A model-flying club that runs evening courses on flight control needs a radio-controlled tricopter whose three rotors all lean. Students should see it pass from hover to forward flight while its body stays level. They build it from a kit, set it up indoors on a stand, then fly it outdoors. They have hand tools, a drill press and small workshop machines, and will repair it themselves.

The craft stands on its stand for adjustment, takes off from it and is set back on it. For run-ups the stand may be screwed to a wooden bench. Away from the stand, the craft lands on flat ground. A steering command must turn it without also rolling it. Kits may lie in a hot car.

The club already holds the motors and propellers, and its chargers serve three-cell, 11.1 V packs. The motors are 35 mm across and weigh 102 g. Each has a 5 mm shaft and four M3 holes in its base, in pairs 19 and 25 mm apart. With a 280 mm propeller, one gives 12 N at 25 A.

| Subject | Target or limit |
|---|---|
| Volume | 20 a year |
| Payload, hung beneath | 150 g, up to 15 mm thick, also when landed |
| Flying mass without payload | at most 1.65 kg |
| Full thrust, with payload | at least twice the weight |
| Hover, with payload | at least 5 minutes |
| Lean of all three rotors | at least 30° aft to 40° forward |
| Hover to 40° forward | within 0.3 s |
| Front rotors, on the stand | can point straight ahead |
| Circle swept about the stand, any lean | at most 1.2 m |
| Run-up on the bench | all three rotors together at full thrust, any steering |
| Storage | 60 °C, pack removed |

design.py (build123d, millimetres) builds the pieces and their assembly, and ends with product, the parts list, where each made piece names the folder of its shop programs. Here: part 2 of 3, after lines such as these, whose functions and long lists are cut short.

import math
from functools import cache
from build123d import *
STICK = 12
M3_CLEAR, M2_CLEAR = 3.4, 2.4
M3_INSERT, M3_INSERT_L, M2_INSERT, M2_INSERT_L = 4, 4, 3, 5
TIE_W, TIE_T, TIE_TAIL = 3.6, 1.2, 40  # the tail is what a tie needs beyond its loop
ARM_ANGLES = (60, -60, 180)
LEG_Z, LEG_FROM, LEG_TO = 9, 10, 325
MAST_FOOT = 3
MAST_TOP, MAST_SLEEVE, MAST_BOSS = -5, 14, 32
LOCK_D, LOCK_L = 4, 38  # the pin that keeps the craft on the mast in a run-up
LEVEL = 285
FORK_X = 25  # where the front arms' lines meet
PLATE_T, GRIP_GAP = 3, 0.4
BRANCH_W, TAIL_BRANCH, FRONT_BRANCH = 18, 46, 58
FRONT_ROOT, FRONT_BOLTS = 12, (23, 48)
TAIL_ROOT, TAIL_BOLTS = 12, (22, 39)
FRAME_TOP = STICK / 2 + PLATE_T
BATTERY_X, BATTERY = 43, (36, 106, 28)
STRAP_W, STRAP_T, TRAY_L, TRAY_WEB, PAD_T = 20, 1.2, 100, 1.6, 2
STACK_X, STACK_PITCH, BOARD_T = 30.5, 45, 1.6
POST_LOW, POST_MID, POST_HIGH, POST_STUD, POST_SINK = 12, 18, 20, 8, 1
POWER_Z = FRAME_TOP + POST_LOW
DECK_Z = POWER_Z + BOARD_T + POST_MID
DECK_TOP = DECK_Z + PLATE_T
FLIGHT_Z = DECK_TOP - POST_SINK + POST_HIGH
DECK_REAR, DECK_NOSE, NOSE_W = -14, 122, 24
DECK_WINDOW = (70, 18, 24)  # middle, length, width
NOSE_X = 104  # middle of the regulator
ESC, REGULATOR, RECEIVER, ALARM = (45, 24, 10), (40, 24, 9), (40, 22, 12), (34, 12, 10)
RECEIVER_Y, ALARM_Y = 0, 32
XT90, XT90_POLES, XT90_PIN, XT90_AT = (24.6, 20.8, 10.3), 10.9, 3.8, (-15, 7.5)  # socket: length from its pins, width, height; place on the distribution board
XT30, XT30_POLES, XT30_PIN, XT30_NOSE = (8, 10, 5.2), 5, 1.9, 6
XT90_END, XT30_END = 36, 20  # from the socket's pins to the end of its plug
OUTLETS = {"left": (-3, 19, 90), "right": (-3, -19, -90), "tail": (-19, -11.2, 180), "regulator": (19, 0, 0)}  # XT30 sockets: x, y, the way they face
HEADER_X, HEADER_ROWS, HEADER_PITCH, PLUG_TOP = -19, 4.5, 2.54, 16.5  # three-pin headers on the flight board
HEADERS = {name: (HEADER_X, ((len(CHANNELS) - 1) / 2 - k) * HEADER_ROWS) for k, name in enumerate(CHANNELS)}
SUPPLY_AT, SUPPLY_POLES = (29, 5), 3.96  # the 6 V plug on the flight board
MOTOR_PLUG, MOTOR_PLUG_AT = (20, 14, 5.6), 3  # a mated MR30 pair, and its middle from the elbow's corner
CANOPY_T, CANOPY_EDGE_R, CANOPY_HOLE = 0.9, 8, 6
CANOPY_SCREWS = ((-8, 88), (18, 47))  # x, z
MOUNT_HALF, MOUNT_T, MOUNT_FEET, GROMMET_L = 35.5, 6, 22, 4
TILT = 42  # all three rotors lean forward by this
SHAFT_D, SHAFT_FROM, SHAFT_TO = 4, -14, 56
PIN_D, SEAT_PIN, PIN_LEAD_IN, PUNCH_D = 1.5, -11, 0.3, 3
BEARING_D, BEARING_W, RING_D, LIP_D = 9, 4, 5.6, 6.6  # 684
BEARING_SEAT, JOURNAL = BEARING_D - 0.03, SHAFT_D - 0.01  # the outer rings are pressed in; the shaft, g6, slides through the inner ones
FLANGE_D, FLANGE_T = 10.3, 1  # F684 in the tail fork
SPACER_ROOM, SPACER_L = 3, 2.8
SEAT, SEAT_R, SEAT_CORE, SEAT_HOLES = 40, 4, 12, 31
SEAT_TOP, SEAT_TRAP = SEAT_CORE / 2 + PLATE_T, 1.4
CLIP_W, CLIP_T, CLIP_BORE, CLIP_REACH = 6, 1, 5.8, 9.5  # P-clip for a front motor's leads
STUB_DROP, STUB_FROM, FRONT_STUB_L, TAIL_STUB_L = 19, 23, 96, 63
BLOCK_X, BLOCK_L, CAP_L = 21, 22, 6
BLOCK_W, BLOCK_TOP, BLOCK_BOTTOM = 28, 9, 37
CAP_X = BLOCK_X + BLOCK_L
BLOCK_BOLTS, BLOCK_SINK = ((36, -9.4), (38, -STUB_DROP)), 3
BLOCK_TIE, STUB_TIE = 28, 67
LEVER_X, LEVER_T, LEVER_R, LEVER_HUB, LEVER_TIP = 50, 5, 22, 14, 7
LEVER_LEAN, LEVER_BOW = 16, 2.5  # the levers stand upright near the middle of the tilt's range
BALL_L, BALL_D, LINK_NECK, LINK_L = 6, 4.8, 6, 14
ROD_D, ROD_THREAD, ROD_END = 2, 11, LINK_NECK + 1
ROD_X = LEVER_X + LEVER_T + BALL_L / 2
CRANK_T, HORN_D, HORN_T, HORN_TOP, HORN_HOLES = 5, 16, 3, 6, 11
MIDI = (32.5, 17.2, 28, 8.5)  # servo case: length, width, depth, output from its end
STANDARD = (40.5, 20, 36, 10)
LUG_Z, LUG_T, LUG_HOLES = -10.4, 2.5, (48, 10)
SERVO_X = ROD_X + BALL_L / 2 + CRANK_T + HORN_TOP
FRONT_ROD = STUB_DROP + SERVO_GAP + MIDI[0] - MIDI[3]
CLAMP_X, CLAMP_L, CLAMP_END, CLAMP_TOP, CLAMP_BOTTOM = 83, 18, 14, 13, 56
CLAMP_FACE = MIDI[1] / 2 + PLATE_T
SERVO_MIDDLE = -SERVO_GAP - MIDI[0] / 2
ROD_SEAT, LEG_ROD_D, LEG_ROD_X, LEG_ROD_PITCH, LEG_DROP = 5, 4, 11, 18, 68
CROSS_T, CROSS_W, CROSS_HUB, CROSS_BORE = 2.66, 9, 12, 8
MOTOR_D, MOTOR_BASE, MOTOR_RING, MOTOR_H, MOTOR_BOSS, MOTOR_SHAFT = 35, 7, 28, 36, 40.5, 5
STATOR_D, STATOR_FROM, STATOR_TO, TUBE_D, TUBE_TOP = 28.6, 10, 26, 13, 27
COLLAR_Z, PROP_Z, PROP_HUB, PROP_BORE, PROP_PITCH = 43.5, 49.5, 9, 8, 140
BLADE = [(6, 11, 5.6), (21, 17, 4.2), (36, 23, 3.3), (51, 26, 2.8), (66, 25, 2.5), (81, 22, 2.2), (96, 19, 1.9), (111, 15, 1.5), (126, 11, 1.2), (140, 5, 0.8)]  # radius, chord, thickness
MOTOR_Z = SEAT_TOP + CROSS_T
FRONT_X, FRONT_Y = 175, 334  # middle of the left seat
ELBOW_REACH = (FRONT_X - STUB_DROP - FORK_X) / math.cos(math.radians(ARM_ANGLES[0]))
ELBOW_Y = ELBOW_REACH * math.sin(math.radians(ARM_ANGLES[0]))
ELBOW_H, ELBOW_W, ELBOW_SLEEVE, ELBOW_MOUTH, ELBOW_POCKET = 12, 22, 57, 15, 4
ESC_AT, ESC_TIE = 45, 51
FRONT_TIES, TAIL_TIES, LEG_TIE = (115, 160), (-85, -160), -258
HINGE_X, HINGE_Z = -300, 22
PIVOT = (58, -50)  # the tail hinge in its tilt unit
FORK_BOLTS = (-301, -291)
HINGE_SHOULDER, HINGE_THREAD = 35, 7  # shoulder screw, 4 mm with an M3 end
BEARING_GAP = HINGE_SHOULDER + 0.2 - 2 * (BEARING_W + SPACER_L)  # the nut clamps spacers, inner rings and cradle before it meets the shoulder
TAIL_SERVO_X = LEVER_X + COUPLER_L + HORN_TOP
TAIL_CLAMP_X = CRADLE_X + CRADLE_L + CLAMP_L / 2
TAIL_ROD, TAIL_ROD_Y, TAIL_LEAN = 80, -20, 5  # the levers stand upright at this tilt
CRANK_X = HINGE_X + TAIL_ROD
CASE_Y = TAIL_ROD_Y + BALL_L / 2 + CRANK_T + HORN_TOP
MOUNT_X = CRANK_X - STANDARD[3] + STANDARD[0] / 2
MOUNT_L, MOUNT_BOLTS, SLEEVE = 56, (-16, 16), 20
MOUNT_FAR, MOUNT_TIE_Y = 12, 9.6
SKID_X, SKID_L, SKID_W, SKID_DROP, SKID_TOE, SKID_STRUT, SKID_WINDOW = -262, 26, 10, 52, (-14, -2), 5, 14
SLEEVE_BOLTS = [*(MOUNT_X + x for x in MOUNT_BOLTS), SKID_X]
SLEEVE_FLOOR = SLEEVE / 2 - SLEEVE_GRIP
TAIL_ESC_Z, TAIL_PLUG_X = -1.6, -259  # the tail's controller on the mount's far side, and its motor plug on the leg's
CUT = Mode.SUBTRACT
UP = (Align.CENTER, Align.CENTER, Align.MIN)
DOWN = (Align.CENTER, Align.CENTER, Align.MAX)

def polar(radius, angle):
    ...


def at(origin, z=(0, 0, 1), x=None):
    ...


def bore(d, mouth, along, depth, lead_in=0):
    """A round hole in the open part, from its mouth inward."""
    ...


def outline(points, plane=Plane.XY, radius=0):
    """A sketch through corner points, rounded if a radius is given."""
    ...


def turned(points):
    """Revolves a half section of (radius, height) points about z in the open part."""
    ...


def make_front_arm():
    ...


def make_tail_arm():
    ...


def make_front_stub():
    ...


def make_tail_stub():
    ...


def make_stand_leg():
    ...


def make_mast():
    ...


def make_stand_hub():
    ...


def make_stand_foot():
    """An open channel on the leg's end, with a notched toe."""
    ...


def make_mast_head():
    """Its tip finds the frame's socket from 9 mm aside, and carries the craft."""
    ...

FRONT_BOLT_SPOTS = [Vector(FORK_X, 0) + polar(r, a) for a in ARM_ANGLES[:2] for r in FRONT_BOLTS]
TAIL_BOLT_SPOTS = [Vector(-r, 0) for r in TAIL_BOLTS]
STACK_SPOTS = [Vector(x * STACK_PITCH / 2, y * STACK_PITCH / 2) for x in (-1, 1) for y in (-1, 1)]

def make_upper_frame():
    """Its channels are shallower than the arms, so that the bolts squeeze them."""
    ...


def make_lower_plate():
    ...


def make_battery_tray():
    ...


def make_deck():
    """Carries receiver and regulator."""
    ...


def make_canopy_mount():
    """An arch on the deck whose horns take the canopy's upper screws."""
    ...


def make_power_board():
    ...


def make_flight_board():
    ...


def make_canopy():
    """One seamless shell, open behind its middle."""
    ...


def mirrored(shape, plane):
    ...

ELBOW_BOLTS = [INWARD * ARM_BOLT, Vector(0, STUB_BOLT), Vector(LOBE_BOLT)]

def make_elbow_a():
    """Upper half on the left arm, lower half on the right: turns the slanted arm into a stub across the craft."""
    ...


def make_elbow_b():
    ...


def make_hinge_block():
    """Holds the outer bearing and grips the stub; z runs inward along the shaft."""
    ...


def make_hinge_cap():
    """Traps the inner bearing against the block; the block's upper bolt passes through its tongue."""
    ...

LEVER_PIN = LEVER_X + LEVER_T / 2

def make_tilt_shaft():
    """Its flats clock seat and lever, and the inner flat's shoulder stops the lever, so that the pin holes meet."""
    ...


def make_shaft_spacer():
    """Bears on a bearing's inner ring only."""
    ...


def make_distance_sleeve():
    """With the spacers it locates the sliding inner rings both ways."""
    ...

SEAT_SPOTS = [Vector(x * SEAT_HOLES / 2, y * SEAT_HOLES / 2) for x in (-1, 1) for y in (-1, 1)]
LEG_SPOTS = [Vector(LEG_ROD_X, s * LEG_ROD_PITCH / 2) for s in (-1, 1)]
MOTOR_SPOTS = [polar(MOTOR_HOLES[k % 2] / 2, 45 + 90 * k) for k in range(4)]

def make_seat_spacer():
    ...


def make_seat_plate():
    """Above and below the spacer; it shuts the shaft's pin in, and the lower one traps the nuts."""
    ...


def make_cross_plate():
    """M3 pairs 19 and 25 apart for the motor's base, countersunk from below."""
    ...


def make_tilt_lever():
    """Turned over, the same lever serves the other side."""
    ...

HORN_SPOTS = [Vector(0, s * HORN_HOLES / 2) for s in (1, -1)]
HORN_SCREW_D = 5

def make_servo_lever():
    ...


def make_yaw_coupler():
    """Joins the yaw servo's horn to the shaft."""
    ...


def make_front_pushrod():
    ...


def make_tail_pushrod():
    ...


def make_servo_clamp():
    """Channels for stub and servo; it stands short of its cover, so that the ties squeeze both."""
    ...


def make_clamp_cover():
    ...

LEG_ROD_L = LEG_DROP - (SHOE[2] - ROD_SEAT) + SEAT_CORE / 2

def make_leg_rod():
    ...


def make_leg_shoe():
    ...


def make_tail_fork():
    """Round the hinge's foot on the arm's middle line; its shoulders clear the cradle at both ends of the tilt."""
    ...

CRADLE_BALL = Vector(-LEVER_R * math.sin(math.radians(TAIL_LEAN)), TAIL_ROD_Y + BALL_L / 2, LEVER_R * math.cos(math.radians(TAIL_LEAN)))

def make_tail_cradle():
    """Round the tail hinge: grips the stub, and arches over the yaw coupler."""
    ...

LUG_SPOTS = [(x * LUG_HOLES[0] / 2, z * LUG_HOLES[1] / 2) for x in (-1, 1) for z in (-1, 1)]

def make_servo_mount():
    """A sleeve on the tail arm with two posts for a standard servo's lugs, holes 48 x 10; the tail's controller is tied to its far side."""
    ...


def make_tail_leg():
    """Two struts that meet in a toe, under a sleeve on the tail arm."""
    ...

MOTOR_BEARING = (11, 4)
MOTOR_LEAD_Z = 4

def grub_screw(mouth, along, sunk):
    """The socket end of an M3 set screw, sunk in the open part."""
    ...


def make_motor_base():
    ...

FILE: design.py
def make_motor_stator():
    """Twelve laminated teeth."""
    with BuildPart() as part:
        with BuildSketch(Plane.XY.offset(STATOR_FROM)):
            Circle(STATOR_D / 2)
            Circle(STATOR_D / 2 - 1, mode=CUT)
            with PolarLocations(STATOR_D / 2, 12, start_angle=15):
                Rectangle(4, 1.6, mode=CUT)
            with PolarLocations(10.6, 12):
                Rectangle(5.8, 2)
            Circle(TUBE_D / 2 + 1.6)
            Circle(TUBE_D / 2, mode=CUT)
        extrude(amount=STATOR_TO - STATOR_FROM)
    return part.part


def make_motor_winding():
    """A coil on each tooth, joined by the phase ring."""
    high, middle = STATOR_TO - STATOR_FROM, (STATOR_FROM + STATOR_TO) / 2
    with BuildPart() as part:
        for k in range(12):
            with BuildSketch(Plane(polar(8.6, 30 * k) + (0, 0, middle), x_dir=(0, 0, 1), z_dir=polar(1, 30 * k))):
                RectangleRounded(high + 4, 4.3, 1.6)
                Rectangle(high, 2, mode=CUT)
            extrude(amount=4.3)
        turned([(8, STATOR_FROM - 2.6), (9.4, STATOR_FROM - 2.6), (9.4, STATOR_FROM - 1), (8, STATOR_FROM - 1)])
    return part.part


def make_motor_bearing():
    with BuildPart() as part:
        Cylinder(MOTOR_BEARING[0] / 2, MOTOR_BEARING[1], align=UP)
        bore(MOTOR_SHAFT + 0.04, (0, 0, 0), (0, 0, 1), MOTOR_BEARING[1])
    return part.part


def make_motor_ring():
    """The bell's steel ring with its fourteen magnets."""
    r = MOTOR_D / 2
    with BuildPart() as part:
        turned([(r - 1.2, MOTOR_BASE + 0.6), (r, MOTOR_BASE + 0.6), (r, MOTOR_RING), (r - 1.2, MOTOR_RING)])
        with Locations((0, 0, STATOR_FROM)):
            with PolarLocations(STATOR_D / 2 + 1.3, 14):
                Box(1.9, 5, STATOR_TO - STATOR_FROM, align=UP)
    return part.part


def make_motor_cap():
    r, hub = MOTOR_D / 2, 5.5
    with BuildPart() as part:
        turned([(r - 1.6, MOTOR_RING), (r, MOTOR_RING), (r, MOTOR_H - 4), (r - 1.2, MOTOR_H - 0.8), (hub + 2, MOTOR_H), (hub, MOTOR_H + 1), (hub, MOTOR_BOSS - 0.6),
                (hub - 0.6, MOTOR_BOSS), (MOTOR_SHAFT / 2, MOTOR_BOSS), (MOTOR_SHAFT / 2, TUBE_TOP + 0.2), (3.4, TUBE_TOP + 0.2), (3.4, MOTOR_H - 4), (r - 1.6, MOTOR_H - 5)])
        with BuildSketch(Plane.XY.offset(MOTOR_RING + 2.5)):
            with PolarLocations(r - 1, 4, start_angle=45):
                SlotOverall(17, 9)  # vents between the spokes
        extrude(amount=MOTOR_H, mode=CUT)
        grub_screw((0, hub, MOTOR_H + 2.2), (0, -1, 0), 0.8)
    return part.part


def make_motor_shaft():
    """With its circlip under the lower bearing."""
    r = MOTOR_SHAFT / 2
    with BuildPart() as part:
        turned([(0, -1.8), (r, -1.8), (r, -0.8), (r + 1, -0.8), (r + 1, -0.1), (r, -0.1), (r, PROP_Z + 5), (r - 0.4, PROP_Z + 5.4), (0, PROP_Z + 5.4)])
    return part.part


COLLET_TOP = PROP_Z + PROP_HUB + 7


def make_prop_collet():
    """The spinner draws its taper into the collar, which presses the jaws onto the shaft."""
    jaw = MOTOR_SHAFT / 2 - 0.01
    with BuildPart() as part:
        turned([(0, COLLET_TOP), (0, PROP_Z + 6), (jaw, PROP_Z + 6), (jaw, COLLAR_Z - 1.5), (5, COLLAR_Z - 1.5), (5, COLLAR_Z), (PROP_BORE / 2, PROP_Z - 1), (PROP_BORE / 2, COLLET_TOP)])
        with Locations((0, 0, COLLAR_Z - 1.5)):
            Box(11, 0.6, 7, align=UP, mode=CUT)
    return part.part


def make_prop_collar():
    with BuildPart() as part:
        turned([(5, COLLAR_Z), (6.2, COLLAR_Z), (6.8, COLLAR_Z + 0.6), (6.8, PROP_Z - 2), (8.5, PROP_Z - 1.6), (8.5, PROP_Z), (PROP_BORE / 2, PROP_Z), (PROP_BORE / 2, PROP_Z - 1)])
    return part.part


def make_prop_spinner():
    with BuildPart() as part:
        with BuildSketch(Plane.XZ):
            with BuildLine():
                Polyline((0, 15), (0, 8), (PROP_BORE / 2, 8), (PROP_BORE / 2, 0), (7.5, 0), (7.5, 1.5), (6.2, 1.5), (6.2, 4))
                TangentArc((6.2, 4), (1.5, 15), tangent=(0, 1))
                Line((1.5, 15), (0, 15))
            make_face()
        revolve(axis=Axis.Z)
        bore(2.5, (0, 8, 10.5), (0, -1, 0), 16)  # for a tommy bar
    return part.part


@cache
def make_propeller():
    """11 x 5.5 inch, turning anticlockwise seen from above."""
    with BuildPart() as blade:
        for radius, chord, thick in BLADE:
            pitch = min(math.degrees(math.atan(PROP_PITCH / (2 * math.pi * radius))), 0.9 * radius + 6)
            with BuildSketch(Plane((radius, 0, PROP_HUB / 2), x_dir=(0, 1, 0), z_dir=(1, 0, 0))):
                with BuildLine():
                    nose, tail, up = polar(chord / 2, pitch), polar(-chord / 2, pitch), polar(thick, pitch + 90)
                    Spline(nose, nose * 0.7 + up * 0.55, up * 0.65, tail * 0.6 + up * 0.35, tail)
                    Spline(tail, tail * 0.6 - up * 0.12, up * -0.35, nose * 0.7 - up * 0.35, nose)
                make_face()
        loft()
    with BuildPart() as part:
        Cylinder(9.5, PROP_HUB, rotation=(0, 0, 90), align=UP)
        with PolarLocations(0, 2):
            add(blade.part)
        bore(PROP_BORE, (0, 0, 0), (0, 0, 1), PROP_HUB)
    return part.part


def make_pusher_propeller():
    return mirrored(make_propeller(), Plane.XZ)


# ---------------------------------------------------------------- bought: servos, links, electrics
def servo_case(size, lugs=False):
    """Three-part case round its output, which points along z."""
    length, width, depth, end = size
    middle = length / 2 - end
    with BuildPart() as part:
        with BuildSketch():
            with Locations((middle, 0)):
                RectangleRounded(length, width, 1.5)
        extrude(amount=-depth)
        chamfer(part.faces().sort_by(Axis.Z)[0].edges(), 0.8)
        for z in (-0.32 * depth, 3.5 - depth):  # seams
            with BuildSketch(Plane.XY.offset(z)):
                with Locations((middle, 0)):
                    Rectangle(length + 1, width + 1)
                    RectangleRounded(length - 0.6, width - 0.6, 1.2, mode=CUT)
            extrude(amount=0.3, mode=CUT)
        Cylinder(width / 2 - 1.5, 2, align=UP)
        with Locations((width / 2, 0, 0)):
            Cylinder(4, 1.2, align=UP)
        with Locations((-end, 0, 2.5 - depth)):
            Box(3, 5.5, 3)  # grommet
        with Locations((middle, 0, -depth)):
            with GridLocations(length - 6, width - 6, 2, 2):  # case screws
                Cylinder(1.8, 1.6, align=UP, mode=CUT)
                Cone(1.1, 1.5, 1.6, align=UP)
        if lugs:
            with BuildSketch(Plane.XY.offset(LUG_Z)):
                with Locations((middle, 0)):
                    RectangleRounded(LUG_HOLES[0] + 6.5, width - 1.5, 1.5)
                    with Locations(LUG_SPOTS):
                        Circle(1.8, mode=CUT)
            extrude(amount=LUG_T)
        bore(6.1, (0, 0, 2), (0, 0, -1), 8)
    return part.part


def make_servo_output():
    """6 mm spline with its round aluminium horn and centre screw."""
    with BuildPart() as part:
        turned([(0, -5.9), (3, -5.9), (3, 2.1), (4.5, 2.1), (4.5, HORN_TOP - HORN_T), (HORN_D / 2, HORN_TOP - HORN_T), (HORN_D / 2, HORN_TOP),
                (HORN_SCREW_D / 2, HORN_TOP), (HORN_SCREW_D / 2, HORN_TOP + 1), (1.5, HORN_TOP + 1.6), (0, HORN_TOP + 1.6)])
        for p in HORN_SPOTS:
            bore(2, p + (0, 0, HORN_TOP), (0, 0, -1), 4)
    return part.part


def make_link_ball():
    with BuildPart() as part:
        Sphere(BALL_D / 2)
        Cylinder(1.7, BALL_L)
        bore(2.1, (0, 0, BALL_L / 2), (0, 0, -1), BALL_L)
    return part.part


def make_link_eye():
    with BuildPart() as part:
        with BuildSketch():
            Circle(4)
            Trapezoid(7, LINK_NECK + 2, 82, rotation=-90, align=(Align.CENTER, Align.MIN))
        extrude(amount=1.5, both=True)
        with Locations(at((4.5, 0, 0), (1, 0, 0))):
            Cylinder(2.3, LINK_L - 4.5, align=UP)
        Sphere(BALL_D / 2 + 0.03, mode=CUT)
        bore(ROD_D, (LINK_L, 0, 0), (-1, 0, 0), LINK_L - LINK_NECK)
    return part.part


def pack(size, radius):
    """A sleeved or cased unit that stands on z = 0."""
    with BuildPart() as part:
        Box(*size, align=UP)
        fillet(part.edges(), radius)
    return part.part


def make_foam_pad():
    """Keeps the pack off the bolts' heads."""
    with BuildPart() as part:
        with BuildSketch():
            RectangleRounded(BATTERY[0], TRAY_L, 5)
        extrude(amount=PAD_T)
    return part.part


def make_receiver():
    with BuildPart() as part:
        add(pack(RECEIVER, 1.2))
        with Locations((-RECEIVER[0] / 2, 0, RECEIVER[2] / 2 + 1)):
            Box(4, RECEIVER[1] - 5, 7, mode=CUT)  # row of sockets
    return part.part


def polarised(size, wall, x):
    """The section of an XT connector, inside a wall; the corners on the minus side are cut off."""
    y, low, high, cut = size[1] / 2 - wall, wall, size[2] - wall, size[2] / 4 - wall / 2
    return outline([(-y, low), (y - cut, low), (y, low + cut), (y, high - cut), (y - cut, high), (-y, high)], Plane.YZ.offset(x))


def solder_pins(poles, hole, high):
    with Locations([(0, s * poles / 2, -BOARD_T - 1) for s in (1, -1)]):
        Cylinder(hole / 2 - 0.1, BOARD_T + 1 + high, align=UP)


def make_xt90_socket():
    """Right-angle, for the board; it faces +x from its pins."""
    with BuildPart() as part:
        extrude(polarised(XT90, 0, -2.5), XT90[0] + 2.5)
        extrude(polarised(XT90, 1, XT90[0]), -11, mode=CUT)
        solder_pins(XT90_POLES, XT90_PIN, XT90[2] / 2)
    return part.part


def make_xt90_plug():
    with BuildPart() as part:
        extrude(polarised(XT90, 0, XT90[0]), XT90_END - XT90[0])
        extrude(polarised(XT90, 0.98, XT90[0]), -10.5)
    return part.part


def make_xt30_socket():
    """Right-angle, with shrouded contacts; its nose stands over the board's edge."""
    with BuildPart() as part:
        extrude(polarised(XT30, 0, -1.5), XT30[0] + 1.5)
        extrude(polarised(XT30, 0.6, XT30[0]), XT30_NOSE)
        solder_pins(XT30_POLES, XT30_PIN, XT30[2] / 2)
    return part.part


def make_xt30_plug():
    with BuildPart() as part:
        extrude(polarised(XT30, 0, XT30[0]), XT30_END - XT30[0])
        extrude(polarised(XT30, 0.62, XT30[0]), XT30_NOSE + 0.5, mode=CUT)
    return part.part


def make_lead_header():
    with BuildPart() as part:
        Box(3 * HEADER_PITCH, HEADER_PITCH, 2.5, align=UP)
        with GridLocations(HEADER_PITCH, 0, 3, 1):
            Box(0.64, 0.64, 8.5, align=UP)
    return part.part


def make_lead_plug():
    with BuildPart() as part:
        with BuildSketch(Plane.XY.offset(2.5)) as section:
            Rectangle(3 * HEADER_PITCH + 0.3, HEADER_PITCH + 0.2)
            chamfer(section.vertices().group_by(Axis.Y)[0], 0.6)  # plus is the middle pin, so a reversed plug does no harm
        extrude(amount=PLUG_TOP - 2.5)
        with GridLocations(HEADER_PITCH, 0, 3, 1):
            Box(0.6, 0.6, 9, align=UP, mode=CUT)  # sprung contacts on 0.64 pins
    return part.part


def make_supply_header():
    with BuildPart() as part:
        Box(8, 2 * SUPPLY_POLES, 3.2, align=UP)
        with Locations((-3.4, 0, 0)):
            Box(1.2, 2 * SUPPLY_POLES, 9, align=UP)  # keys the plug
        with GridLocations(0, SUPPLY_POLES, 1, 2):
            Box(1.14, 1.14, 10.9, align=UP)
            Box(1.14, 1.14, BOARD_T + 1.5, align=DOWN)
    return part.part


def make_supply_plug():
    with BuildPart() as part:
        with Locations((0.4, 0, 3.2)):
            Box(6.2, 2 * SUPPLY_POLES + 0.6, PLUG_TOP - 3.2, align=UP)
        with GridLocations(0, SUPPLY_POLES, 1, 2):
            Box(1.1, 1.1, 11.5, align=UP, mode=CUT)  # sprung contacts on 1.14 pins
    return part.part


def keyed(wall, x):
    """The section of a motor connector, inside a wall; one corner is cut off."""
    y, low, high = MOTOR_PLUG[1] / 2 - wall, wall, MOTOR_PLUG[2] - wall
    return outline([(-y, low), (y, low), (y, high), (1.5 - y, high), (-y, high - 1.5)], Plane.YZ.offset(x))


def make_motor_socket():
    with BuildPart() as part:
        extrude(keyed(0, 2), -2 - MOTOR_PLUG[0] / 2)
        extrude(keyed(0.8, 2), -6.5, mode=CUT)
    return part.part


def make_motor_plug():
    with BuildPart() as part:
        extrude(keyed(0, 2), MOTOR_PLUG[0] / 2 - 2)
        extrude(keyed(0.78, 2), -6)
    return part.part


def band(wide, high, width=TIE_W, thick=TIE_T, head=0):
    """A cable tie or strap drawn tight round wide x high in the xy plane; a tie's head sits on the +x side."""
    with BuildPart() as part:
        with BuildSketch():
            RectangleRounded(wide + 2 * thick, high + 2 * thick, thick)
            Rectangle(wide, high, mode=CUT)
        extrude(amount=width / 2, both=True)
        if head is not None:
            with BuildSketch(Plane.YZ.offset(wide / 2)):
                with Locations((head, 0)):
                    RectangleRounded(5, width + 1.6, 0.8)
            extrude(amount=4)
    return part.part


def make_lead_clip():
    """Nylon P-clip; its two tabs lie under a screw's head at the origin."""
    r = CLIP_BORE / 2 + CLIP_T
    with BuildPart() as part:
        with BuildSketch():
            Circle(CLIP_W / 2)
            Rectangle(CLIP_REACH, CLIP_W, align=(Align.MIN, Align.CENTER))
        extrude(amount=2 * CLIP_T)
        with Locations(at((CLIP_REACH, 0, r), (0, 1, 0))):
            Cylinder(r, CLIP_W)
            Cylinder(CLIP_BORE / 2, CLIP_W, mode=CUT)
        bore(M3_CLEAR, (0, 0, 0), (0, 0, 1), 2 * CLIP_T)
    return part.part


def make_lock_pin():
    """With its pull ring; the sprung ball near its tip is drawn pushed in."""
    with BuildPart() as part:
        turned([(0, -LOCK_L), (LOCK_D / 2 - 0.8, -LOCK_L), (LOCK_D / 2, 1.5 - LOCK_L), (LOCK_D / 2, 0), (3, 0), (3, 6), (0, 6)])
        with Locations(at((0, 0, 11), (1, 0, 0))):
            Torus(7, 0.6)
    return part.part


def post(length, bobbin=False):
    """Male-female M3 standoff, its stud downward."""
    with BuildPart() as part:
        with BuildSketch():
            RegularPolygon(2.75, 6, major_radius=False)
        extrude(amount=length)
        if bobbin:
            with Locations((0, 0, length / 2 - 2)):
                Cylinder(3.8, 7)
        Cylinder(1.5, POST_STUD, align=DOWN)
        bore(3, (0, 0, length), (0, 0, -1), POST_STUD)
    return part.part


def make_grommet():
    with BuildPart() as part:
        turned([(1.5, 0), (4.5, 0), (4.5, 1.5), (CANOPY_HOLE / 2, 1.5), (CANOPY_HOLE / 2, 2.5), (4.5, 2.5), (4.5, GROMMET_L), (1.5, GROMMET_L)])
    return part.part


# ---------------------------------------------------------------- bought: standard parts
def shank(d, length):
    return [(0, -length), (d * 0.38, -length), (d / 2, d * 0.12 - length), (d / 2, 0)]


def cap_screw(d, length):
    head, key = {2: (3.8, 1.5), 3: (5.5, 2.5)}[d]
    with BuildPart() as part:
        turned(shank(d, length) + [(head / 2, 0), (head / 2, 0.9 * d), (head / 2 - 0.1 * d, d), (0, d)])
        with BuildSketch(Plane.XY.offset(d)):
            RegularPolygon(key / 2, 6, major_radius=False)
        extrude(amount=-0.55 * d, mode=CUT)
    return part.part


def make_shoulder_screw():
    tip = -HINGE_SHOULDER - HINGE_THREAD
    with BuildPart() as part:
        turned([(0, tip), (1.15, tip), (1.5, tip + 0.35), (1.5, -HINGE_SHOULDER), (JOURNAL / 2 - 0.2, -HINGE_SHOULDER), (JOURNAL / 2, 0.2 - HINGE_SHOULDER), (JOURNAL / 2, 0), (3.5, 0), (3.5, 2.7), (3.2, 3), (0, 3)])
        with BuildSketch(Plane.XY.offset(3)):
            RegularPolygon(1, 6, major_radius=False)
        extrude(amount=-1.8, mode=CUT)
    return part.part


def pan_screw(d, length, point=0):
    head, high = {2: (4, 1.6), 2.9: (5.5, 2.4), 3: (5.6, 2.4)}[d]
    stem = [(0, -length), (0.3, -length), (d / 2, point - length), (d / 2, 0)] if point else shank(d, length)
    with BuildPart() as part:
        turned(stem + [(head / 2, 0), (head / 2, 0.45 * high), (0.44 * head, 0.78 * high), (0.29 * head, high), (0, high)])
        with Locations((0, 0, high)):
            Box(0.5 * head, 0.2 * d, high, mode=CUT)
            Box(0.2 * d, 0.5 * head, high, mode=CUT)
    return part.part


def sunk_screw(length):
    with BuildPart() as part:
        turned(shank(3, length)[:3] + [(1.5, -1.86), (3.36, 0), (0, 0)])
        with BuildSketch():
            RegularPolygon(1, 6, major_radius=False)
        extrude(amount=-1.3, mode=CUT)
    return part.part


def nut(d, flats, high, collar=0):
    with BuildPart() as part:
        with BuildSketch():
            RegularPolygon(flats / 2, 6, major_radius=False)
        extrude(amount=high)
        if collar:
            with Locations((0, 0, high)):
                Cone(flats / 2 - 0.15, flats / 2 - 0.55, collar, align=UP)
        bore(d, (0, 0, 0), (0, 0, 1), high + collar)
    return part.part


def ring(inside, outside, high, align=UP):
    with BuildPart() as part:
        Cylinder(outside / 2, high, align=align)
        Cylinder(inside / 2, high, align=align, mode=CUT)
    return part.part


def make_flanged_ring():
    with BuildPart() as part:
        turned([(3, 0), (FLANGE_D / 2, 0), (FLANGE_D / 2, FLANGE_T), (BEARING_D / 2, FLANGE_T), (BEARING_D / 2, BEARING_W), (3, BEARING_W)])
    return part.part


def pin(length):
    """Spring pin, its slit drawn shut."""
    with BuildPart() as part:
        Cylinder(PIN_D / 2, length, align=UP)
        chamfer(part.edges().filter_by(GeomType.CIRCLE), 0.15)
        bore(0.9, (0, 0, 0), (0, 0, 1), length)
    return part.part


# ---------------------------------------------------------------- places
X, Y, Z = Vector(1, 0, 0), Vector(0, 1, 0), Vector(0, 0, 1)
CRAFT = Pos(0, 0, LEVEL)
ARMS = [CRAFT * Pos(FORK_X, 0) * Rot(0, 0, a) for a in ARM_ANGLES[:2]]
ELBOWS = [CRAFT * Pos(FRONT_X - STUB_DROP, s * ELBOW_Y) for s in (1, -1)]
HINGE = CRAFT * Pos(HINGE_X, 0, HINGE_Z)
CRADLE = HINGE * Rot(0, TILT, 0)
UNITS = [CRAFT * at((FRONT_X, s * FRONT_Y, 0), X, -s * Y) for s in (1, -1)] + [CRADLE * Pos(-PIVOT[0], 0, -PIVOT[1])]  # left, right, tail
FACE = (-1, 1, -1)  # the side of each unit, along its y, on which the blue cover lies
FRONT = list(zip(UNITS[:2], FACE))
HEADS = [u * Rot(-s * (90 - TILT), 0, 0) for u, s in FRONT] + UNITS[2:]
MOTORS = [h * Pos(0, 0, MOTOR_Z) * Rot(0, 0, a) for h, a in zip(HEADS, (90, -90, 180))]  # the front motors' leads leave forward, away from the blocks; the tail's aft
PROPS = [m * Pos(0, 0, PROP_Z) * Rot(0, 0, a) for m, a in zip(MOTORS, (0, 180, 0))]
CLIP_SPOTS = [Vector(SEAT_HOLES / 2, -s * SEAT_HOLES / 2) for s in FACE[:2]]  # a front seat's inner forward corner
CLIPS = [h * Pos(p + Z * MOTOR_Z) * Rot(0, 0, -s * 90) for h, p, s in zip(HEADS, CLIP_SPOTS, FACE)]
SEAT_SCREWS = [[h * Pos(p + Z * MOTOR_Z) for p in SEAT_SPOTS if p not in CLIP_SPOTS[k:k + 1]] for k, h in enumerate(HEADS)]
CLAMPS = [u * at((CLAMP_X, 0, -STUB_DROP), s * Y, -s * X) for u, s in FRONT] + [UNITS[2] * at((TAIL_CLAMP_X, 0, -STUB_DROP), -Y, -X)]
SERVOS = [u * at((SERVO_X, 0, -FRONT_ROD), -X, Z) for u in UNITS[:2]] + [UNITS[2] * at((TAIL_SERVO_X, 0, 0), -X, Z)]
TILT_SERVO = CRAFT * at((CRANK_X, CASE_Y, HINGE_Z), -Y, X)
LEVER_WAYS = [Vector(0, s * math.cos(math.radians(LEVER_LEAN)), math.sin(math.radians(LEVER_LEAN))) for s in FACE[:2]]
LEVERS = [u * at((LEVER_PIN, 0, 0), s * X, way) for (u, s), way in zip(FRONT, LEVER_WAYS)]
CRANKS = [u * at((SERVO_X, 0, -FRONT_ROD), -X, way) for u, way in zip(UNITS, LEVER_WAYS)] + [TILT_SERVO * Rot(0, 0, 90 - TILT + TAIL_LEAN)]
YAW_HORN = SERVOS[2] * Rot(0, 0, -90)
HORNS = [*CRANKS, YAW_HORN]
# Ball links, two to a pushrod: z points away from the lever, x along the rod
RODS = [[u * at(way * LEVER_R + (ROD_X, 0, -FRONT_ROD), -X, Z), u * at(way * LEVER_R + (ROD_X, 0, 0), X, -Z)] for u, way in zip(UNITS, LEVER_WAYS)]
TAIL_BALL = (CRADLE * Pos(CRADLE_BALL.X, TAIL_ROD_Y, CRADLE_BALL.Z)).position
RODS.append([at(TAIL_BALL + X * TAIL_ROD, -Y, -X), at(TAIL_BALL, -Y, X)])
BALLS = [b for rod in RODS for b in rod]
SHAFT_WAY = lambda x: at((x, 0, 0), X, Y)
BEARINGS = [u * SHAFT_WAY(x) for u in UNITS for x in (SEAT / 2 + SPACER_ROOM, CAP_X)]
FORK_FLANGE = BEARING_GAP / 2 + BEARING_W
FORK_BEARINGS = [HINGE * at((0, s * FORK_FLANGE, 0), -s * Y) for s in (1, -1)]
SPACERS = [u * SHAFT_WAY(x) for u in UNITS for x in (SEAT / 2, LEVER_X - SPACER_L)] + [HINGE * at((0, s * FORK_FLANGE, 0), s * Y) for s in (1, -1)]
HINGE_ENDS = [CRADLE * at((0, s * (FORK_FLANGE + SPACER_L), 0), s * Y) for s in (-1, 1)]  # the shoulder screw's head and nut
LOCK = CRAFT * at((0, MAST_BOSS / 2, 0), Y, X)
# Cross bolts through the blocks' caps, and through the stubs in blocks and cradle: z points to the head's side
CAP_BOLTS = [u * at((BLOCK_BOLTS[0][0], 0, BLOCK_BOLTS[0][1]), -s * Y) for u, s in zip(UNITS, FACE)]
STUB_BOLTS = [u * at((BLOCK_BOLTS[1][0], 0, -STUB_DROP), s * Y, Z) for u, s in zip(UNITS, FACE)] + [UNITS[2] * at((PIVOT[0], 0, -STUB_DROP), -Y, Z)]
FORK_BOLT_PLACES = [CRAFT * at((x, 0, 0), -Y) for x in FORK_BOLTS]
ELBOW_BOLT_PLACES = [e * Pos(p.X, s * p.Y) for e, s in zip(ELBOWS, (1, -1)) for p in ELBOW_BOLTS]
STACK = CRAFT * Pos(STACK_X, 0)
POWER_TOP, FLIGHT_TOP = STACK * Pos(0, 0, POWER_Z + BOARD_T), STACK * Pos(0, 0, FLIGHT_Z + BOARD_T)
ESCS = [a * Pos(ELBOW_REACH - ESC_AT, 0, -ELBOW_H - ESC[2]) for a in ARMS] + [CRAFT * at((MOUNT_X, MOUNT_FAR, TAIL_ESC_Z), Y, -X)]
MOTOR_PLUGS = [a * Pos(ELBOW_REACH - MOTOR_PLUG_AT, 0, -ELBOW_H) * Rot(180, 0, 0) for a in ARMS] + [CRAFT * at((TAIL_PLUG_X, SLEEVE / 2, 0), Y, -X)]
INLET = POWER_TOP * Pos(*XT90_AT) * Rot(0, 0, 180)
BRANCHES = {name: POWER_TOP * Pos(x, y) * Rot(0, 0, way) for name, (x, y, way) in OUTLETS.items()}
GROMMETS = [CRAFT * at((x, s * MOUNT_HALF, z), s * Y) for s in (1, -1) for x, z in CANOPY_SCREWS]
TRAY_Z = -FRAME_TOP - PLATE_T
BATTERY_Z = TRAY_Z - PAD_T - BATTERY[2]
WIRE_ROOM, STUB_WIRE_ROOM = 3, 5.5
OVER = Rot(180, 0, 0)
LOOPS = {  # what each kind of tie goes round
    "Block tie": (BLOCK_W, STICK), "Clamp tie": (2 * CLAMP_FACE, STICK), "Servo tie": (2 * CLAMP_FACE, MIDI[0]), "Stub tie": (STICK, STICK + STUB_WIRE_ROOM),
    "Arm tie": (STICK, STICK + WIRE_ROOM), "Leg tie": (SLEEVE / 2 + SKID_WINDOW, SLEEVE + MOTOR_PLUG[2]), "Elbow tie": (2 * ELBOW_H + ESC[2], ESC[1] + 1),
    "Deck tie": (PLATE_T + REGULATOR[2], NOSE_W), "Mount tie": (MOUNT_FAR + ESC[2] - MOUNT_TIE_Y, ESC[1])}

# ---------------------------------------------------------------- wiring
POWER_D, PHASE_D, CORE_D, BATTERY_D = 2.6, 2.6, 1, 4.2  # silicone wire of 16, 16, 24 and 12 AWG
RED, BLACK, YELLOW, ORANGE, BROWN = "#b3202a rubber", "black rubber", "#c9a227 plastic", "#d9641e plastic", "#4a2c1c plastic"
SERVO_CORES, SIGNAL_CORES, BALANCE_CORES = (BROWN, RED, YELLOW), (BROWN, RED, ORANGE), (BLACK, YELLOW, ORANGE, RED)


def spot(place, x, y, z):
    return (place * Pos(x, y, z)).position


def cable(d, finish, *runs):
    """A cable through runs of (body, corners), its corners rounded as widely as the straights allow."""
    corners = [(body, Vector(p)) for body, points in runs for p in points]
    legs = [b[1] - a[1] for a, b in zip(corners, corners[1:])]
    turns = [0, *(math.tan(math.radians(a.get_angle(b)) / 2) for a, b in zip(legs, legs[1:])), 0]
    through = [(*corners[0], legs[0])]
    for k in range(1, len(legs)):
        radius = min(6 * d + 6, *(0.98 * legs[j].length / (turns[j] + turns[j + 1] + 1e-9) for j in (k - 1, k)))
        body, p = corners[k]
        for leg, way in ((legs[k - 1], -1), (legs[k], 1)):
            point = p + leg.normalized() * (way * radius * turns[k])
            if (point - through[-1][1]).length > 1.5:
                through.append((body, point, leg))
    if (corners[-1][1] - through[-1][1]).length < 1.5:
        through.pop()
    through.append((*corners[-1], legs[-1]))
    return {"d": d, "finish": finish, "through": [[body, [round(v, 1) for v in p], [round(v, 3) for v in way.normalized()]] for body, p, way in through]}


def alongside(corners, side):
    """The corners of a core that starts by side off a way, and follows it without twisting."""
    ways = [(b - a).normalized() for a, b in zip(corners, corners[1:])]
    points = [corners[0] + side]
    for p, a, b in zip(corners[1:], ways, ways[1:] + ways[-1:]):
        mitre = (a + b).normalized()
        points.append(p + side - a * (side.dot(mitre) / a.dot(mitre)))
        side -= mitre * (2 * side.dot(mitre))
    return points


def lead(finishes, *runs, pitch=HEADER_PITCH):
    """Cores bundled along one way; at its start they fan out along x to their pins."""
    bodies, corners = zip(*((body, Vector(p)) for body, points in runs for p in points))
    radius, cores = 0.52 * CORE_D / math.sin(math.pi / len(finishes)), []
    for k, finish in enumerate(finishes):
        points = alongside(corners, Plane((0, 0, 0), z_dir=corners[1] - corners[0]).from_local_coords(polar(radius, 360 * k / len(finishes))))
        if pitch:
            points[0] = corners[0] + X * pitch * (k - 1)
        cores.append(cable(CORE_D, finish, *((body, [p]) for body, p in zip(bodies, points))))
    return cores


def slack(fixed, moving):
    """Two lengths of one cable, with a free loop between them."""
    return {**fixed, "through": fixed["through"] + moving["through"]}


def outlet(name, pole, past=0):
    """On the line of a branch plug's contact; pole is 1 for plus and -1 for minus."""
    return spot(BRANCHES[name], XT30_END + past, -pole * XT30_POLES / 2, XT30[2] / 2)


def craft(*points):
    return [spot(CRAFT, *p) for p in points]


def from_header(name, behind, y, low):
    """Up from a plug, over the canopy mount and down behind the stack."""
    x0, y0 = HEADERS[name]
    top = FLIGHT_Z + BOARD_T + PLUG_TOP
    return craft((STACK_X + x0, y0, top), (STACK_X + x0, y0, top + 13), (behind, y0, top + 13), (behind, y, low))


def front_wiring(k):
    s, name, arm, unit, face = (1, -1)[k], ("left", "right")[k], ARMS[k], UNITS[k], FACE[k]
    along = lambda r, ahead, z: spot(arm, r, -s * ahead, z)
    beside, esc_z = STICK / 2 + WIRE_ROOM / 2, -ELBOW_H - ESC[2] / 2
    esc_in, esc_out = ELBOW_REACH - ESC_AT - ESC[0] / 2, ELBOW_REACH - ESC_AT + ESC[0] / 2
    wires = []
    finishes = {1: RED, -1: BLACK}
    for pole, z, into in ((s, -1.6, [(12, 14), (0, 9)]), (-s, -4.4, [(17, 6), (0, 5)])):  # into: short of the controller, and ahead of its middle
        wires.append(cable(POWER_D, finishes[pole], ("frame", [outlet(name, pole), outlet(name, pole, 9 - 1.5 * z), along(74, 8 - z, 21 + z), along(88, 11.5, 9 + z),
            along(104, beside, z), along(FRONT_TIES[1] + 11 + z, beside, z), *(along(esc_in - short, ahead, esc_z) for short, ahead in into)])))
    run = lambda z, y: craft((12, s * y, 13), (34, s * (y + 6), 13)) + [along(72, 0, 9 + z), along(90, beside + 1, 8 + z / 2), along(106, beside, z), along(FRONT_TIES[1] + 6, beside, z)]
    wires.extend(lead(SIGNAL_CORES, ("frame", from_header(name + " rotor", -19, s * 29, 13) + run(1, 30) + [
        along(esc_in - 20, 11, -4), along(esc_in - 12, 3, esc_z - 1), along(esc_in, 0, esc_z - 1)])))
    grommet = spot(SERVOS[k], -MIDI[3] - 1.5, 0, 2.5 - MIDI[2])
    wires.extend(lead(SERVO_CORES, ("frame", from_header(name + " tilt", -24, s * 31, 13) + run(3.6, 32) + [
        along(esc_in - 12, 6, 10), along(esc_in - 4, -14, 9), grommet + (-10, -s * 14, 0), grommet + (-10, 0, 0), grommet])))
    plug = lambda x, o: spot(MOTOR_PLUGS[k], x, s * o, MOTOR_PLUG[2] / 2)
    # The phase leads hang in a loop under the block, pass ahead of its nose, and are clipped to the seat
    under = lambda x, ahead, depth: spot(unit, x, -face * depth, ahead)
    on_head = lambda x, ahead, z: spot(HEADS[k], x, -face * ahead, z)
    clip_y, clip_z, half = SEAT_HOLES / 2 + CLIP_REACH, MOTOR_Z + CLIP_T + CLIP_BORE / 2, MOTOR_PLUG[0] / 2
    stub_way = [under(STUB_TIE + 8, -STUB_DROP, 14.6), under(STUB_TIE + 2, -STUB_DROP, 9.2), under(53, -STUB_DROP, 9.2), under(52, -STUB_DROP, 36), under(49, -8, 36)]
    head_way = [on_head(SEAT_HOLES / 2, clip_y, clip_z), on_head(30, clip_y, clip_z), on_head(40, clip_y + 4, 5)]
    for j, finish in enumerate((RED, BLACK, RED)):
        o, packed = (j - 1) * (PHASE_D + 0.2), polar(0.6 * PHASE_D, 120 * j - 30)
        wires.append(cable(PHASE_D, finish, ("frame", [along(esc_out, o, esc_z + 2.2), plug(-half, o)])))
        fixed = [plug(half, o), plug(half + 6, o), *alongside(stub_way, X * o)]
        moving = alongside(head_way, on_head(0, *tuple(packed)[:2]) - on_head(0, 0, 0))[:0:-1]
        moving += [on_head(o, clip_y + packed.X, clip_z + packed.Y), on_head(o, MOTOR_D / 2 - 2, MOTOR_Z + MOTOR_LEAD_Z)]
        wires.append(slack(cable(PHASE_D, finish, ("frame", fixed)), cable(PHASE_D, finish, (name + " head", moving))))
    return wires

def tail_wiring():
    """The motor's leads hang in a loop behind the fork; the yaw servo's passes round the hinge, so that its way hardly changes with the tilt."""
    beside, half, wires = STICK / 2 + WIRE_ROOM / 2, MOTOR_PLUG[0] / 2, []
    on_arm = lambda z: craft((TAIL_TIES[0] + 8, beside, z), (TAIL_TIES[1] - 6, beside, z))
    esc = lambda x, z: spot(ESCS[2], x, z, ESC[2] / 2)
    plug = lambda x, o: spot(MOTOR_PLUGS[2], x, -o, MOTOR_PLUG[2] / 2)
    for pole, finish, z in ((1, RED, 0.2), (-1, BLACK, -2.5)):
        wires.append(cable(POWER_D, finish, ("frame", [outlet("tail", pole), outlet("tail", pole, 26 - 2 * pole), *craft((-46 + 2 * pole, 14 - pole, 14), (-58 + 2 * pole, 11.5 - pole, z))]
                                             + on_arm(z) + [esc(-ESC[0] / 2 - 6, z + pole), esc(-ESC[0] / 2, z + pole)])))
    for j, finish in enumerate((RED, BLACK, RED)):
        o = (j - 1) * (PHASE_D + 0.2)
        wires.append(cable(PHASE_D, finish, ("frame", [esc(ESC[0] / 2, -o), esc(ESC[0] / 2 + 4, -o), plug(-half - 4, o), plug(-half, o)])))
        fixed = [plug(half, o), plug(half + 4.5, o), *craft((HINGE_X + 17, 20.5, -o), (HINGE_X - 16, 20.5, -2 - o), (HINGE_X - 26, 19 + o, 2 - o))]
        moving = [spot(MOTORS[2], x, -o, MOTOR_LEAD_Z - drop) for x, drop in ((MOTOR_D / 2 + 15, 30), (MOTOR_D / 2 + 20, 3), (MOTOR_D / 2 - 2, 0))]
        wires.append(slack(cable(PHASE_D, finish, ("frame", fixed)), cable(PHASE_D, finish, ("tail head", moving))))
    down = lambda name, x, high, z, out: from_header(name, x, -3.5, high) + craft((-TAIL_BRANCH - 4, -3.5, high - 2), (-TAIL_BRANCH - 14, out, 12), (-TAIL_BRANCH - 22, out, z + 1)) + on_arm(z)
    wires.extend(lead(SIGNAL_CORES, ("frame", down("tail rotor", -28, 29, 2.7, 12) + [esc(-ESC[0] / 2 - 6, 6), esc(-ESC[0] / 2, 6)])))
    grommet = spot(TILT_SERVO, -STANDARD[3] - 1.5, 0, 2.5 - STANDARD[2])
    wires.extend(lead(SERVO_CORES, ("frame", down("tail tilt", -32, 32, 4.9, 9) + craft((MOUNT_X + MOUNT_L / 2 + 6, MOUNT_FAR + 6, 11)) + [grommet + (46, 7, -3), grommet + (-11, 7, -3), grommet + (-11, 0, 0), grommet])))
    exit_ = lambda x, y: spot(SERVOS[2], -MIDI[3] - x, y, 2.5 - MIDI[2])
    past_mount = craft(*((MOUNT_X + s * (MOUNT_L / 2 + 4.8), MOUNT_TIE_Y + 1.2, SLEEVE_FLOOR - 1.8) for s in (1, -1)), (MOUNT_X - MOUNT_L / 2 - 8, 8, 8.5), (LEG_TIE + 8, 12.5, 8.5), (LEG_TIE - 12, 12.5, 8.5))
    past_hinge = craft((HINGE_X + 16, 23, 9), (HINGE_X + 2, 30, HINGE_Z - 8))
    wires.extend(lead(SERVO_CORES, ("frame", down("tail yaw", -24, 26, -4.9, 16) + past_mount + past_hinge), ("tail cradle", [spot(CRADLE, 6, 29, 18), spot(CRADLE, 30, 20, 24), exit_(9, 0), exit_(1.5, 0)])))
    return wires


def centre_wiring():
    top, battery_z, wires = FLIGHT_Z + BOARD_T + PLUG_TOP, BATTERY_Z + BATTERY[2] / 2, []
    regulator_x, regulator_z = NOSE_X - REGULATOR[0] / 2, DECK_TOP + REGULATOR[2] / 2
    for s, finish in ((1, RED), (-1, BLACK)):
        start, bend = (spot(INLET, XT90_END + past, -s * XT90_POLES / 2, XT90[2] / 2) for past in (0, 19 - 3 * s))
        wires.append(cable(BATTERY_D, finish, ("frame", [start, bend, Vector(bend.X, 46, bend.Z - 10), *craft((-4, 76 - 3 * s, battery_z), (BATTERY_X - 4 * s, 76 - 3 * s, battery_z), (BATTERY_X - 4 * s, BATTERY[1] / 2, battery_z))])))
        rise = outlet("regulator", s, 6)
        wires.append(cable(1.6, finish, ("frame", [outlet("regulator", s), rise, Vector(rise.X, -s * 7, LEVEL + regulator_z), *craft((regulator_x, -s * 7, regulator_z))])))
    for s, finish in ((-1, RED), (1, BLACK)):
        x, y = STACK_X + SUPPLY_AT[0], SUPPLY_AT[1] + s * SUPPLY_POLES / 2
        wires.append(cable(1.6, finish, ("frame", craft((x, y, top), (x, y, top + 8), (DECK_WINDOW[0] + 3, y, top + 8), (regulator_x - 9, s * 2, regulator_z + 1), (regulator_x, s * 2, regulator_z + 1)))))
    receiver_x, receiver_z = STACK_X - RECEIVER[0] / 2, DECK_TOP + RECEIVER[2] / 2 + 1
    wires.extend(lead(SIGNAL_CORES, ("frame", from_header("receiver", -20, RECEIVER_Y + 3, receiver_z) + craft((receiver_x + 2, RECEIVER_Y + 3, receiver_z)))))
    alarm_x, end = BATTERY_X + (BATTERY[0] + ALARM[2]) / 2, BATTERY[1] / 2
    wires.extend(lead(BALANCE_CORES, ("frame", craft((alarm_x, ALARM_Y + ALARM[0] / 2, battery_z), (alarm_x, end + 9, battery_z), (BATTERY_X + 11, end + 9, battery_z), (BATTERY_X + 11, end, battery_z))), pitch=0))
    wires.append(cable(0.8, "grey plastic", ("frame", craft((receiver_x + 2, RECEIVER_Y - 6, receiver_z), (-36, RECEIVER_Y - 6, receiver_z), (-52, -13, 10), (-68, 0, 10), (-76, 10, 6), (-80, 8.5, 1.9), (-94, 8.5, 1.9), (-100, 11, -4), (-100, 11, -105)))))
    return wires


if __name__ == "__main__":
    lock_nut, washer = nut(3, 5.5, 2.4, 1.6), ring(3.2, 7, 0.5)
    seat_plate, servo_output, tapping_screw = make_seat_plate(), make_servo_output(), pan_screw(2.9, 9.5, 2.3)
    copies = lambda piece, places: [place * piece for place in places]
    assembly = Compound(children=[
        make_stand_hub(),  # Stand hub-1
        *copies(make_stand_leg(), [Rot(0, 0, a) * Pos(LEG_FROM, 0, LEG_Z) for a in ARM_ANGLES]),  # Stand leg
        *copies(make_stand_foot(), [Rot(0, 0, a) * Pos(LEG_TO, 0) for a in ARM_ANGLES]),  # Stand foot
        at((0, 0, MAST_FOOT), -X, Z) * make_mast(),  # Mast-1
        CRAFT * make_mast_head(),  # Mast head-1
        LOCK * make_lock_pin(),  # Lock pin-1
        CRAFT * make_upper_frame(),  # Upper frame-1
        CRAFT * Pos(0, 0, -FRAME_TOP) * make_lower_plate(),  # Lower plate-1
        CRAFT * Pos(BATTERY_X, 0, TRAY_Z) * make_battery_tray(),  # Battery tray-1
        *copies(make_front_arm(), [a * Pos(FRONT_ROOT, 0) for a in ARMS]),  # Front arm
        CRAFT * Rot(0, 0, 180) * Pos(TAIL_ROOT, 0) * make_tail_arm(),  # Tail arm-1
        *copies(sunk_screw(30), [CRAFT * Pos(p + Z * TRAY_Z) * OVER for p in FRONT_BOLT_SPOTS]),  # Frame bolt
        *copies(sunk_screw(25), [CRAFT * Pos(p - Z * FRAME_TOP) * OVER for p in TAIL_BOLT_SPOTS]),  # Tail bolt
        *copies(lock_nut, [CRAFT * Pos(p + Z * FRAME_TOP) for p in FRONT_BOLT_SPOTS + TAIL_BOLT_SPOTS]),  # Frame nut
        CRAFT * Pos(BATTERY_X, 0, TRAY_Z - PAD_T) * make_foam_pad(),  # Foam pad-1
        CRAFT * Pos(BATTERY_X, 0, BATTERY_Z) * pack(BATTERY, 3),  # Battery-1
        CRAFT * at((BATTERY_X, 0, (TRAY_Z + TRAY_WEB + BATTERY_Z) / 2), -Y, X) * band(BATTERY[0], TRAY_Z + TRAY_WEB - BATTERY_Z, STRAP_W, STRAP_T, None),  # Battery strap-1
        *copies(make_elbow_a(), [ELBOWS[0], ELBOWS[1] * OVER]),  # Elbow A
        *copies(make_elbow_b(), [ELBOWS[0] * OVER, ELBOWS[1]]),  # Elbow B
        *copies(cap_screw(3, 22), [b * Pos(0, 0, ELBOW_POCKET - ELBOW_H) * OVER for b in ELBOW_BOLT_PLACES]),  # Elbow bolt
        *copies(lock_nut, [b * Pos(0, 0, ELBOW_H - ELBOW_POCKET) for b in ELBOW_BOLT_PLACES]),  # Elbow nut
        *copies(make_front_stub(), [u * Pos(STUB_FROM, 0, -STUB_DROP) for u in UNITS[:2]]),  # Front stub
        UNITS[2] * Pos(STUB_FROM, 0, -STUB_DROP) * make_tail_stub(),  # Tail stub-1
        *copies(make_hinge_block(), [u * SHAFT_WAY(BLOCK_X) for u in UNITS]),  # Hinge block
        *copies(make_hinge_cap(), [u * SHAFT_WAY(CAP_X) for u in UNITS]),  # Hinge cap
        *copies(cap_screw(3, 35), [b * Pos(0, 0, BLOCK_W / 2) for b in CAP_BOLTS]),  # Block bolt
        *copies(washer, [b * OVER * Pos(0, 0, BLOCK_W / 2) for b in CAP_BOLTS]),  # Block washer
        *copies(lock_nut, [b * OVER * Pos(0, 0, BLOCK_W / 2 + 0.5) for b in CAP_BOLTS]),  # Block nut
        *copies(cap_screw(3, 30), [b * Pos(0, 0, BLOCK_W / 2 - BLOCK_SINK) for b in STUB_BOLTS]),  # Stub bolt
        *copies(lock_nut, [b * OVER * Pos(0, 0, BLOCK_W / 2 - BLOCK_SINK) for b in STUB_BOLTS]),  # Stub nut
        *copies(ring(6, BEARING_D, BEARING_W), BEARINGS),  # Bearing outer
        *copies(ring(SHAFT_D, RING_D, BEARING_W), BEARINGS),  # Bearing inner
        *copies(make_shaft_spacer(), SPACERS),  # Shaft spacer
        *copies(make_distance_sleeve(), [b * Pos(0, 0, BEARING_W) for b in BEARINGS[::2]]),  # Distance sleeve
        *copies(make_tilt_shaft(), [h * SHAFT_WAY(SHAFT_FROM) for h in HEADS]),  # Tilt shaft
        *copies(make_seat_spacer(), HEADS),  # Seat spacer
        *copies(pin(SEAT_CORE), [h * Pos(SEAT_PIN, 0, -SEAT_CORE / 2) for h in HEADS]),  # Seat pin
        *copies(seat_plate, [h * OVER * Pos(0, 0, z) for h in HEADS for z in (-SEAT_TOP, SEAT_CORE / 2)]),  # Seat plate
        *copies(make_cross_plate(), [m * Pos(0, 0, -CROSS_T) for m in MOTORS]),  # Cross plate
        *copies(pan_screw(3, 25), [place for places in SEAT_SCREWS for place in places]),  # Seat screw
        *copies(make_lead_clip(), CLIPS),  # Lead clip
        *copies(pan_screw(3, 30), [c * Pos(0, 0, 2 * CLIP_T) for c in CLIPS]),  # Clip screw
        *copies(lock_nut, [h * Pos(p - Z * (SEAT_TOP - SEAT_TRAP)) * OVER for h in HEADS for p in SEAT_SPOTS]),  # Seat nut
        *copies(sunk_screw(6), [m * Pos(p - Z * CROSS_T) * OVER for m in MOTORS for p in MOTOR_SPOTS]),  # Motor screw
        *copies(make_motor_base(), MOTORS),  # Motor base
        *copies(make_motor_stator(), MOTORS),  # Motor stator
        *copies(make_motor_winding(), MOTORS),  # Motor winding
        *copies(make_motor_bearing(), [m * Pos(0, 0, z) for m in MOTORS for z in (0, TUBE_TOP - MOTOR_BEARING[1])]),  # Motor bearing
        *copies(make_motor_ring(), MOTORS),  # Motor ring
        *copies(make_motor_cap(), MOTORS),  # Motor cap
        *copies(make_motor_shaft(), MOTORS),  # Motor shaft
        MOTORS[0] * make_prop_collet(),  # Left-hand collet-1
        *copies(make_prop_collet(), MOTORS[1:]),  # Prop collet
        *copies(make_prop_collar(), MOTORS),  # Prop collar
        PROPS[0] * make_pusher_propeller(),  # Pusher propeller-1
        *copies(make_propeller(), PROPS[1:]),  # Propeller
        PROPS[0] * Pos(0, 0, PROP_HUB) * make_prop_spinner(),  # Left-hand spinner-1
        *copies(make_prop_spinner(), [p * Pos(0, 0, PROP_HUB) for p in PROPS[1:]]),  # Prop spinner
        *copies(make_leg_rod(), [h * Pos(p + Z * (SEAT_CORE / 2 - LEG_ROD_L)) for h in HEADS[:2] for p in LEG_SPOTS]),  # Leg rod
        *copies(make_leg_shoe(), [h * Pos(LEG_ROD_X, 0, -LEG_DROP) for h in HEADS[:2]]),  # Leg shoe
        *copies(make_tilt_lever(), LEVERS),  # Tilt lever
        *copies(pin(12), [h * at((LEVER_PIN, -6, 0), Y) for h in HEADS]),  # Lever pin
        *copies(make_servo_clamp(), CLAMPS),  # Servo clamp
        *copies(make_clamp_cover(), CLAMPS),  # Clamp cover
        *copies(servo_case(MIDI), SERVOS),  # Servo case
        *copies(servo_output, [*CRANKS[:2], YAW_HORN]),  # Servo output
        TILT_SERVO * servo_case(STANDARD, True),  # Tail servo case-1
        CRANKS[2] * servo_output,  # Tail servo output-1
        *copies(make_servo_lever(), [c * Pos(0, 0, HORN_TOP) for c in CRANKS]),  # Servo lever
        YAW_HORN * Pos(0, 0, HORN_TOP) * make_yaw_coupler(),  # Yaw coupler-1
        *copies(pan_screw(2, 8), [h * Pos(p + Z * (HORN_TOP + CRANK_T)) for h in HORNS for p in HORN_SPOTS]),  # Horn screw
        *copies(ring(2, M2_INSERT, M2_INSERT_L, DOWN), [b * Pos(0, 0, -BALL_L / 2) for b in BALLS]),  # Lever insert
        *copies(make_link_ball(), BALLS),  # Link ball
        *copies(make_link_eye(), BALLS),  # Link eye
        *copies(cap_screw(2, 10), [b * Pos(0, 0, BALL_L / 2) for b in BALLS]),  # Ball screw
        *copies(nut(2, 4, 1.6), [b * at((LINK_L, 0, 0), X, Y) for b in BALLS]),  # Rod nut
        *copies(make_front_pushrod(), [rod[0] * at((ROD_END, 0, 0), X) for rod in RODS[:2]]),  # Front pushrod
        RODS[2][0] * at((ROD_END, 0, 0), X) * make_tail_pushrod(),  # Tail pushrod-1
        CRAFT * Pos(HINGE_X, 0) * make_tail_fork(),  # Tail fork-1
        *copies(make_flanged_ring(), FORK_BEARINGS),  # Fork bearing outer
        *copies(ring(SHAFT_D, RING_D, BEARING_W), FORK_BEARINGS),  # Fork bearing inner
        CRADLE * make_tail_cradle(),  # Tail cradle-1
        HINGE_ENDS[0] * make_shoulder_screw(),  # Hinge screw-1
        HINGE_ENDS[1] * lock_nut,  # Hinge nut-1
        CRAFT * Pos(MOUNT_X, 0) * make_servo_mount(),  # Servo mount-1
        *copies(tapping_screw, [CRAFT * at((MOUNT_X + x, CASE_Y - LUG_Z - LUG_T, HINGE_Z + z), -Y) for x, z in LUG_SPOTS]),  # Servo screw
        CRAFT * Pos(SKID_X, 0) * make_tail_leg(),  # Tail leg-1
        *copies(cap_screw(3, 25), [b * Pos(0, 0, SLEEVE / 2) for b in FORK_BOLT_PLACES]),  # Fork bolt
        *copies(lock_nut, [b * OVER * Pos(0, 0, SLEEVE / 2) for b in FORK_BOLT_PLACES]),  # Fork nut
        *copies(sunk_screw(25), [CRAFT * Pos(x, 0, SLEEVE / 2) for x in SLEEVE_BOLTS]),  # Sleeve bolt
        *copies(lock_nut, [CRAFT * Pos(x, 0, SLEEVE_FLOOR) * OVER * Rot(0, 0, 90) for x in SLEEVE_BOLTS]),  # Sleeve nut
        *copies(ring(3, M3_INSERT, M3_INSERT_L, DOWN), [STACK * Pos(p + Z * FRAME_TOP) for p in STACK_SPOTS]),  # Frame insert
        *copies(post(POST_LOW), [STACK * Pos(p + Z * FRAME_TOP) for p in STACK_SPOTS]),  # Short standoff
        STACK * Pos(0, 0, POWER_Z) * make_power_board(),  # Power board-1
        *copies(post(POST_MID), [POWER_TOP * Pos(p) for p in STACK_SPOTS]),  # Long standoff
        CRAFT * Pos(0, 0, DECK_Z) * make_deck(),  # Deck-1
        *copies(post(POST_HIGH, True), [STACK * Pos(p + Z * (DECK_TOP - POST_SINK)) for p in STACK_SPOTS]),  # Damper standoff
        STACK * Pos(0, 0, FLIGHT_Z) * make_flight_board(),  # Flight board-1
        *copies(pan_screw(3, 8), [FLIGHT_TOP * Pos(p) for p in STACK_SPOTS]),  # Board screw
        *copies(make_lead_header(), [FLIGHT_TOP * Pos(*p) for p in HEADERS.values()]),  # Lead header
        *copies(make_lead_plug(), [FLIGHT_TOP * Pos(*p) for p in HEADERS.values()]),  # Lead plug
        FLIGHT_TOP * Pos(*SUPPLY_AT) * make_supply_header(),  # Supply header-1
        FLIGHT_TOP * Pos(*SUPPLY_AT) * make_supply_plug(),  # Supply plug-1
        *copies(make_motor_socket(), MOTOR_PLUGS),  # Motor socket
        *copies(make_motor_plug(), MOTOR_PLUGS),  # Motor plug
        INLET * make_xt90_socket(),  # Battery socket-1
        INLET * make_xt90_plug(),  # Battery plug-1
        *copies(make_xt30_socket(), BRANCHES.values()),  # Branch socket
        *copies(make_xt30_plug(), BRANCHES.values()),  # Branch plug
        STACK * Pos(0, RECEIVER_Y, DECK_TOP) * make_receiver(),  # Receiver-1
        CRAFT * at((BATTERY_X + BATTERY[0] / 2, ALARM_Y, BATTERY_Z + BATTERY[2] / 2), X, Y) * pack(ALARM, 1.2),  # Alarm-1
        CRAFT * Pos(NOSE_X, 0, DECK_TOP) * pack(REGULATOR, 2),  # Regulator-1
        *copies(pack(ESC, 2.5), ESCS),  # Speed controller
        CRAFT * Pos(CANOPY_SCREWS[0][0], 0, DECK_TOP) * make_canopy_mount(),  # Canopy mount-1
        *copies(tapping_screw, [CRAFT * Pos(CANOPY_SCREWS[0][0], s * MOUNT_FEET, DECK_Z) * OVER for s in (1, -1)]),  # Mount screw
        CRAFT * make_canopy(),  # Canopy-1
        *copies(make_grommet(), GROMMETS),  # Grommet
        *copies(pan_screw(2.9, 13, 2.3), [g * Pos(0, 0, GROMMET_L) for g in GROMMETS]),  # Canopy screw
        *copies(band(*LOOPS["Block tie"], head=-3), [u * at((BLOCK_TIE, 0, -STUB_DROP), s * X, s * Y) for u, s in zip(UNITS, FACE)]),  # Block tie
        *copies(band(*LOOPS["Clamp tie"], head=2), [c * at((0, 0, 0), -X, Z) for c in CLAMPS]),  # Clamp tie
        *copies(band(*LOOPS["Servo tie"], head=12), [c * at((0, SERVO_MIDDLE, 0), X, -Z) for c in CLAMPS]),  # Servo tie
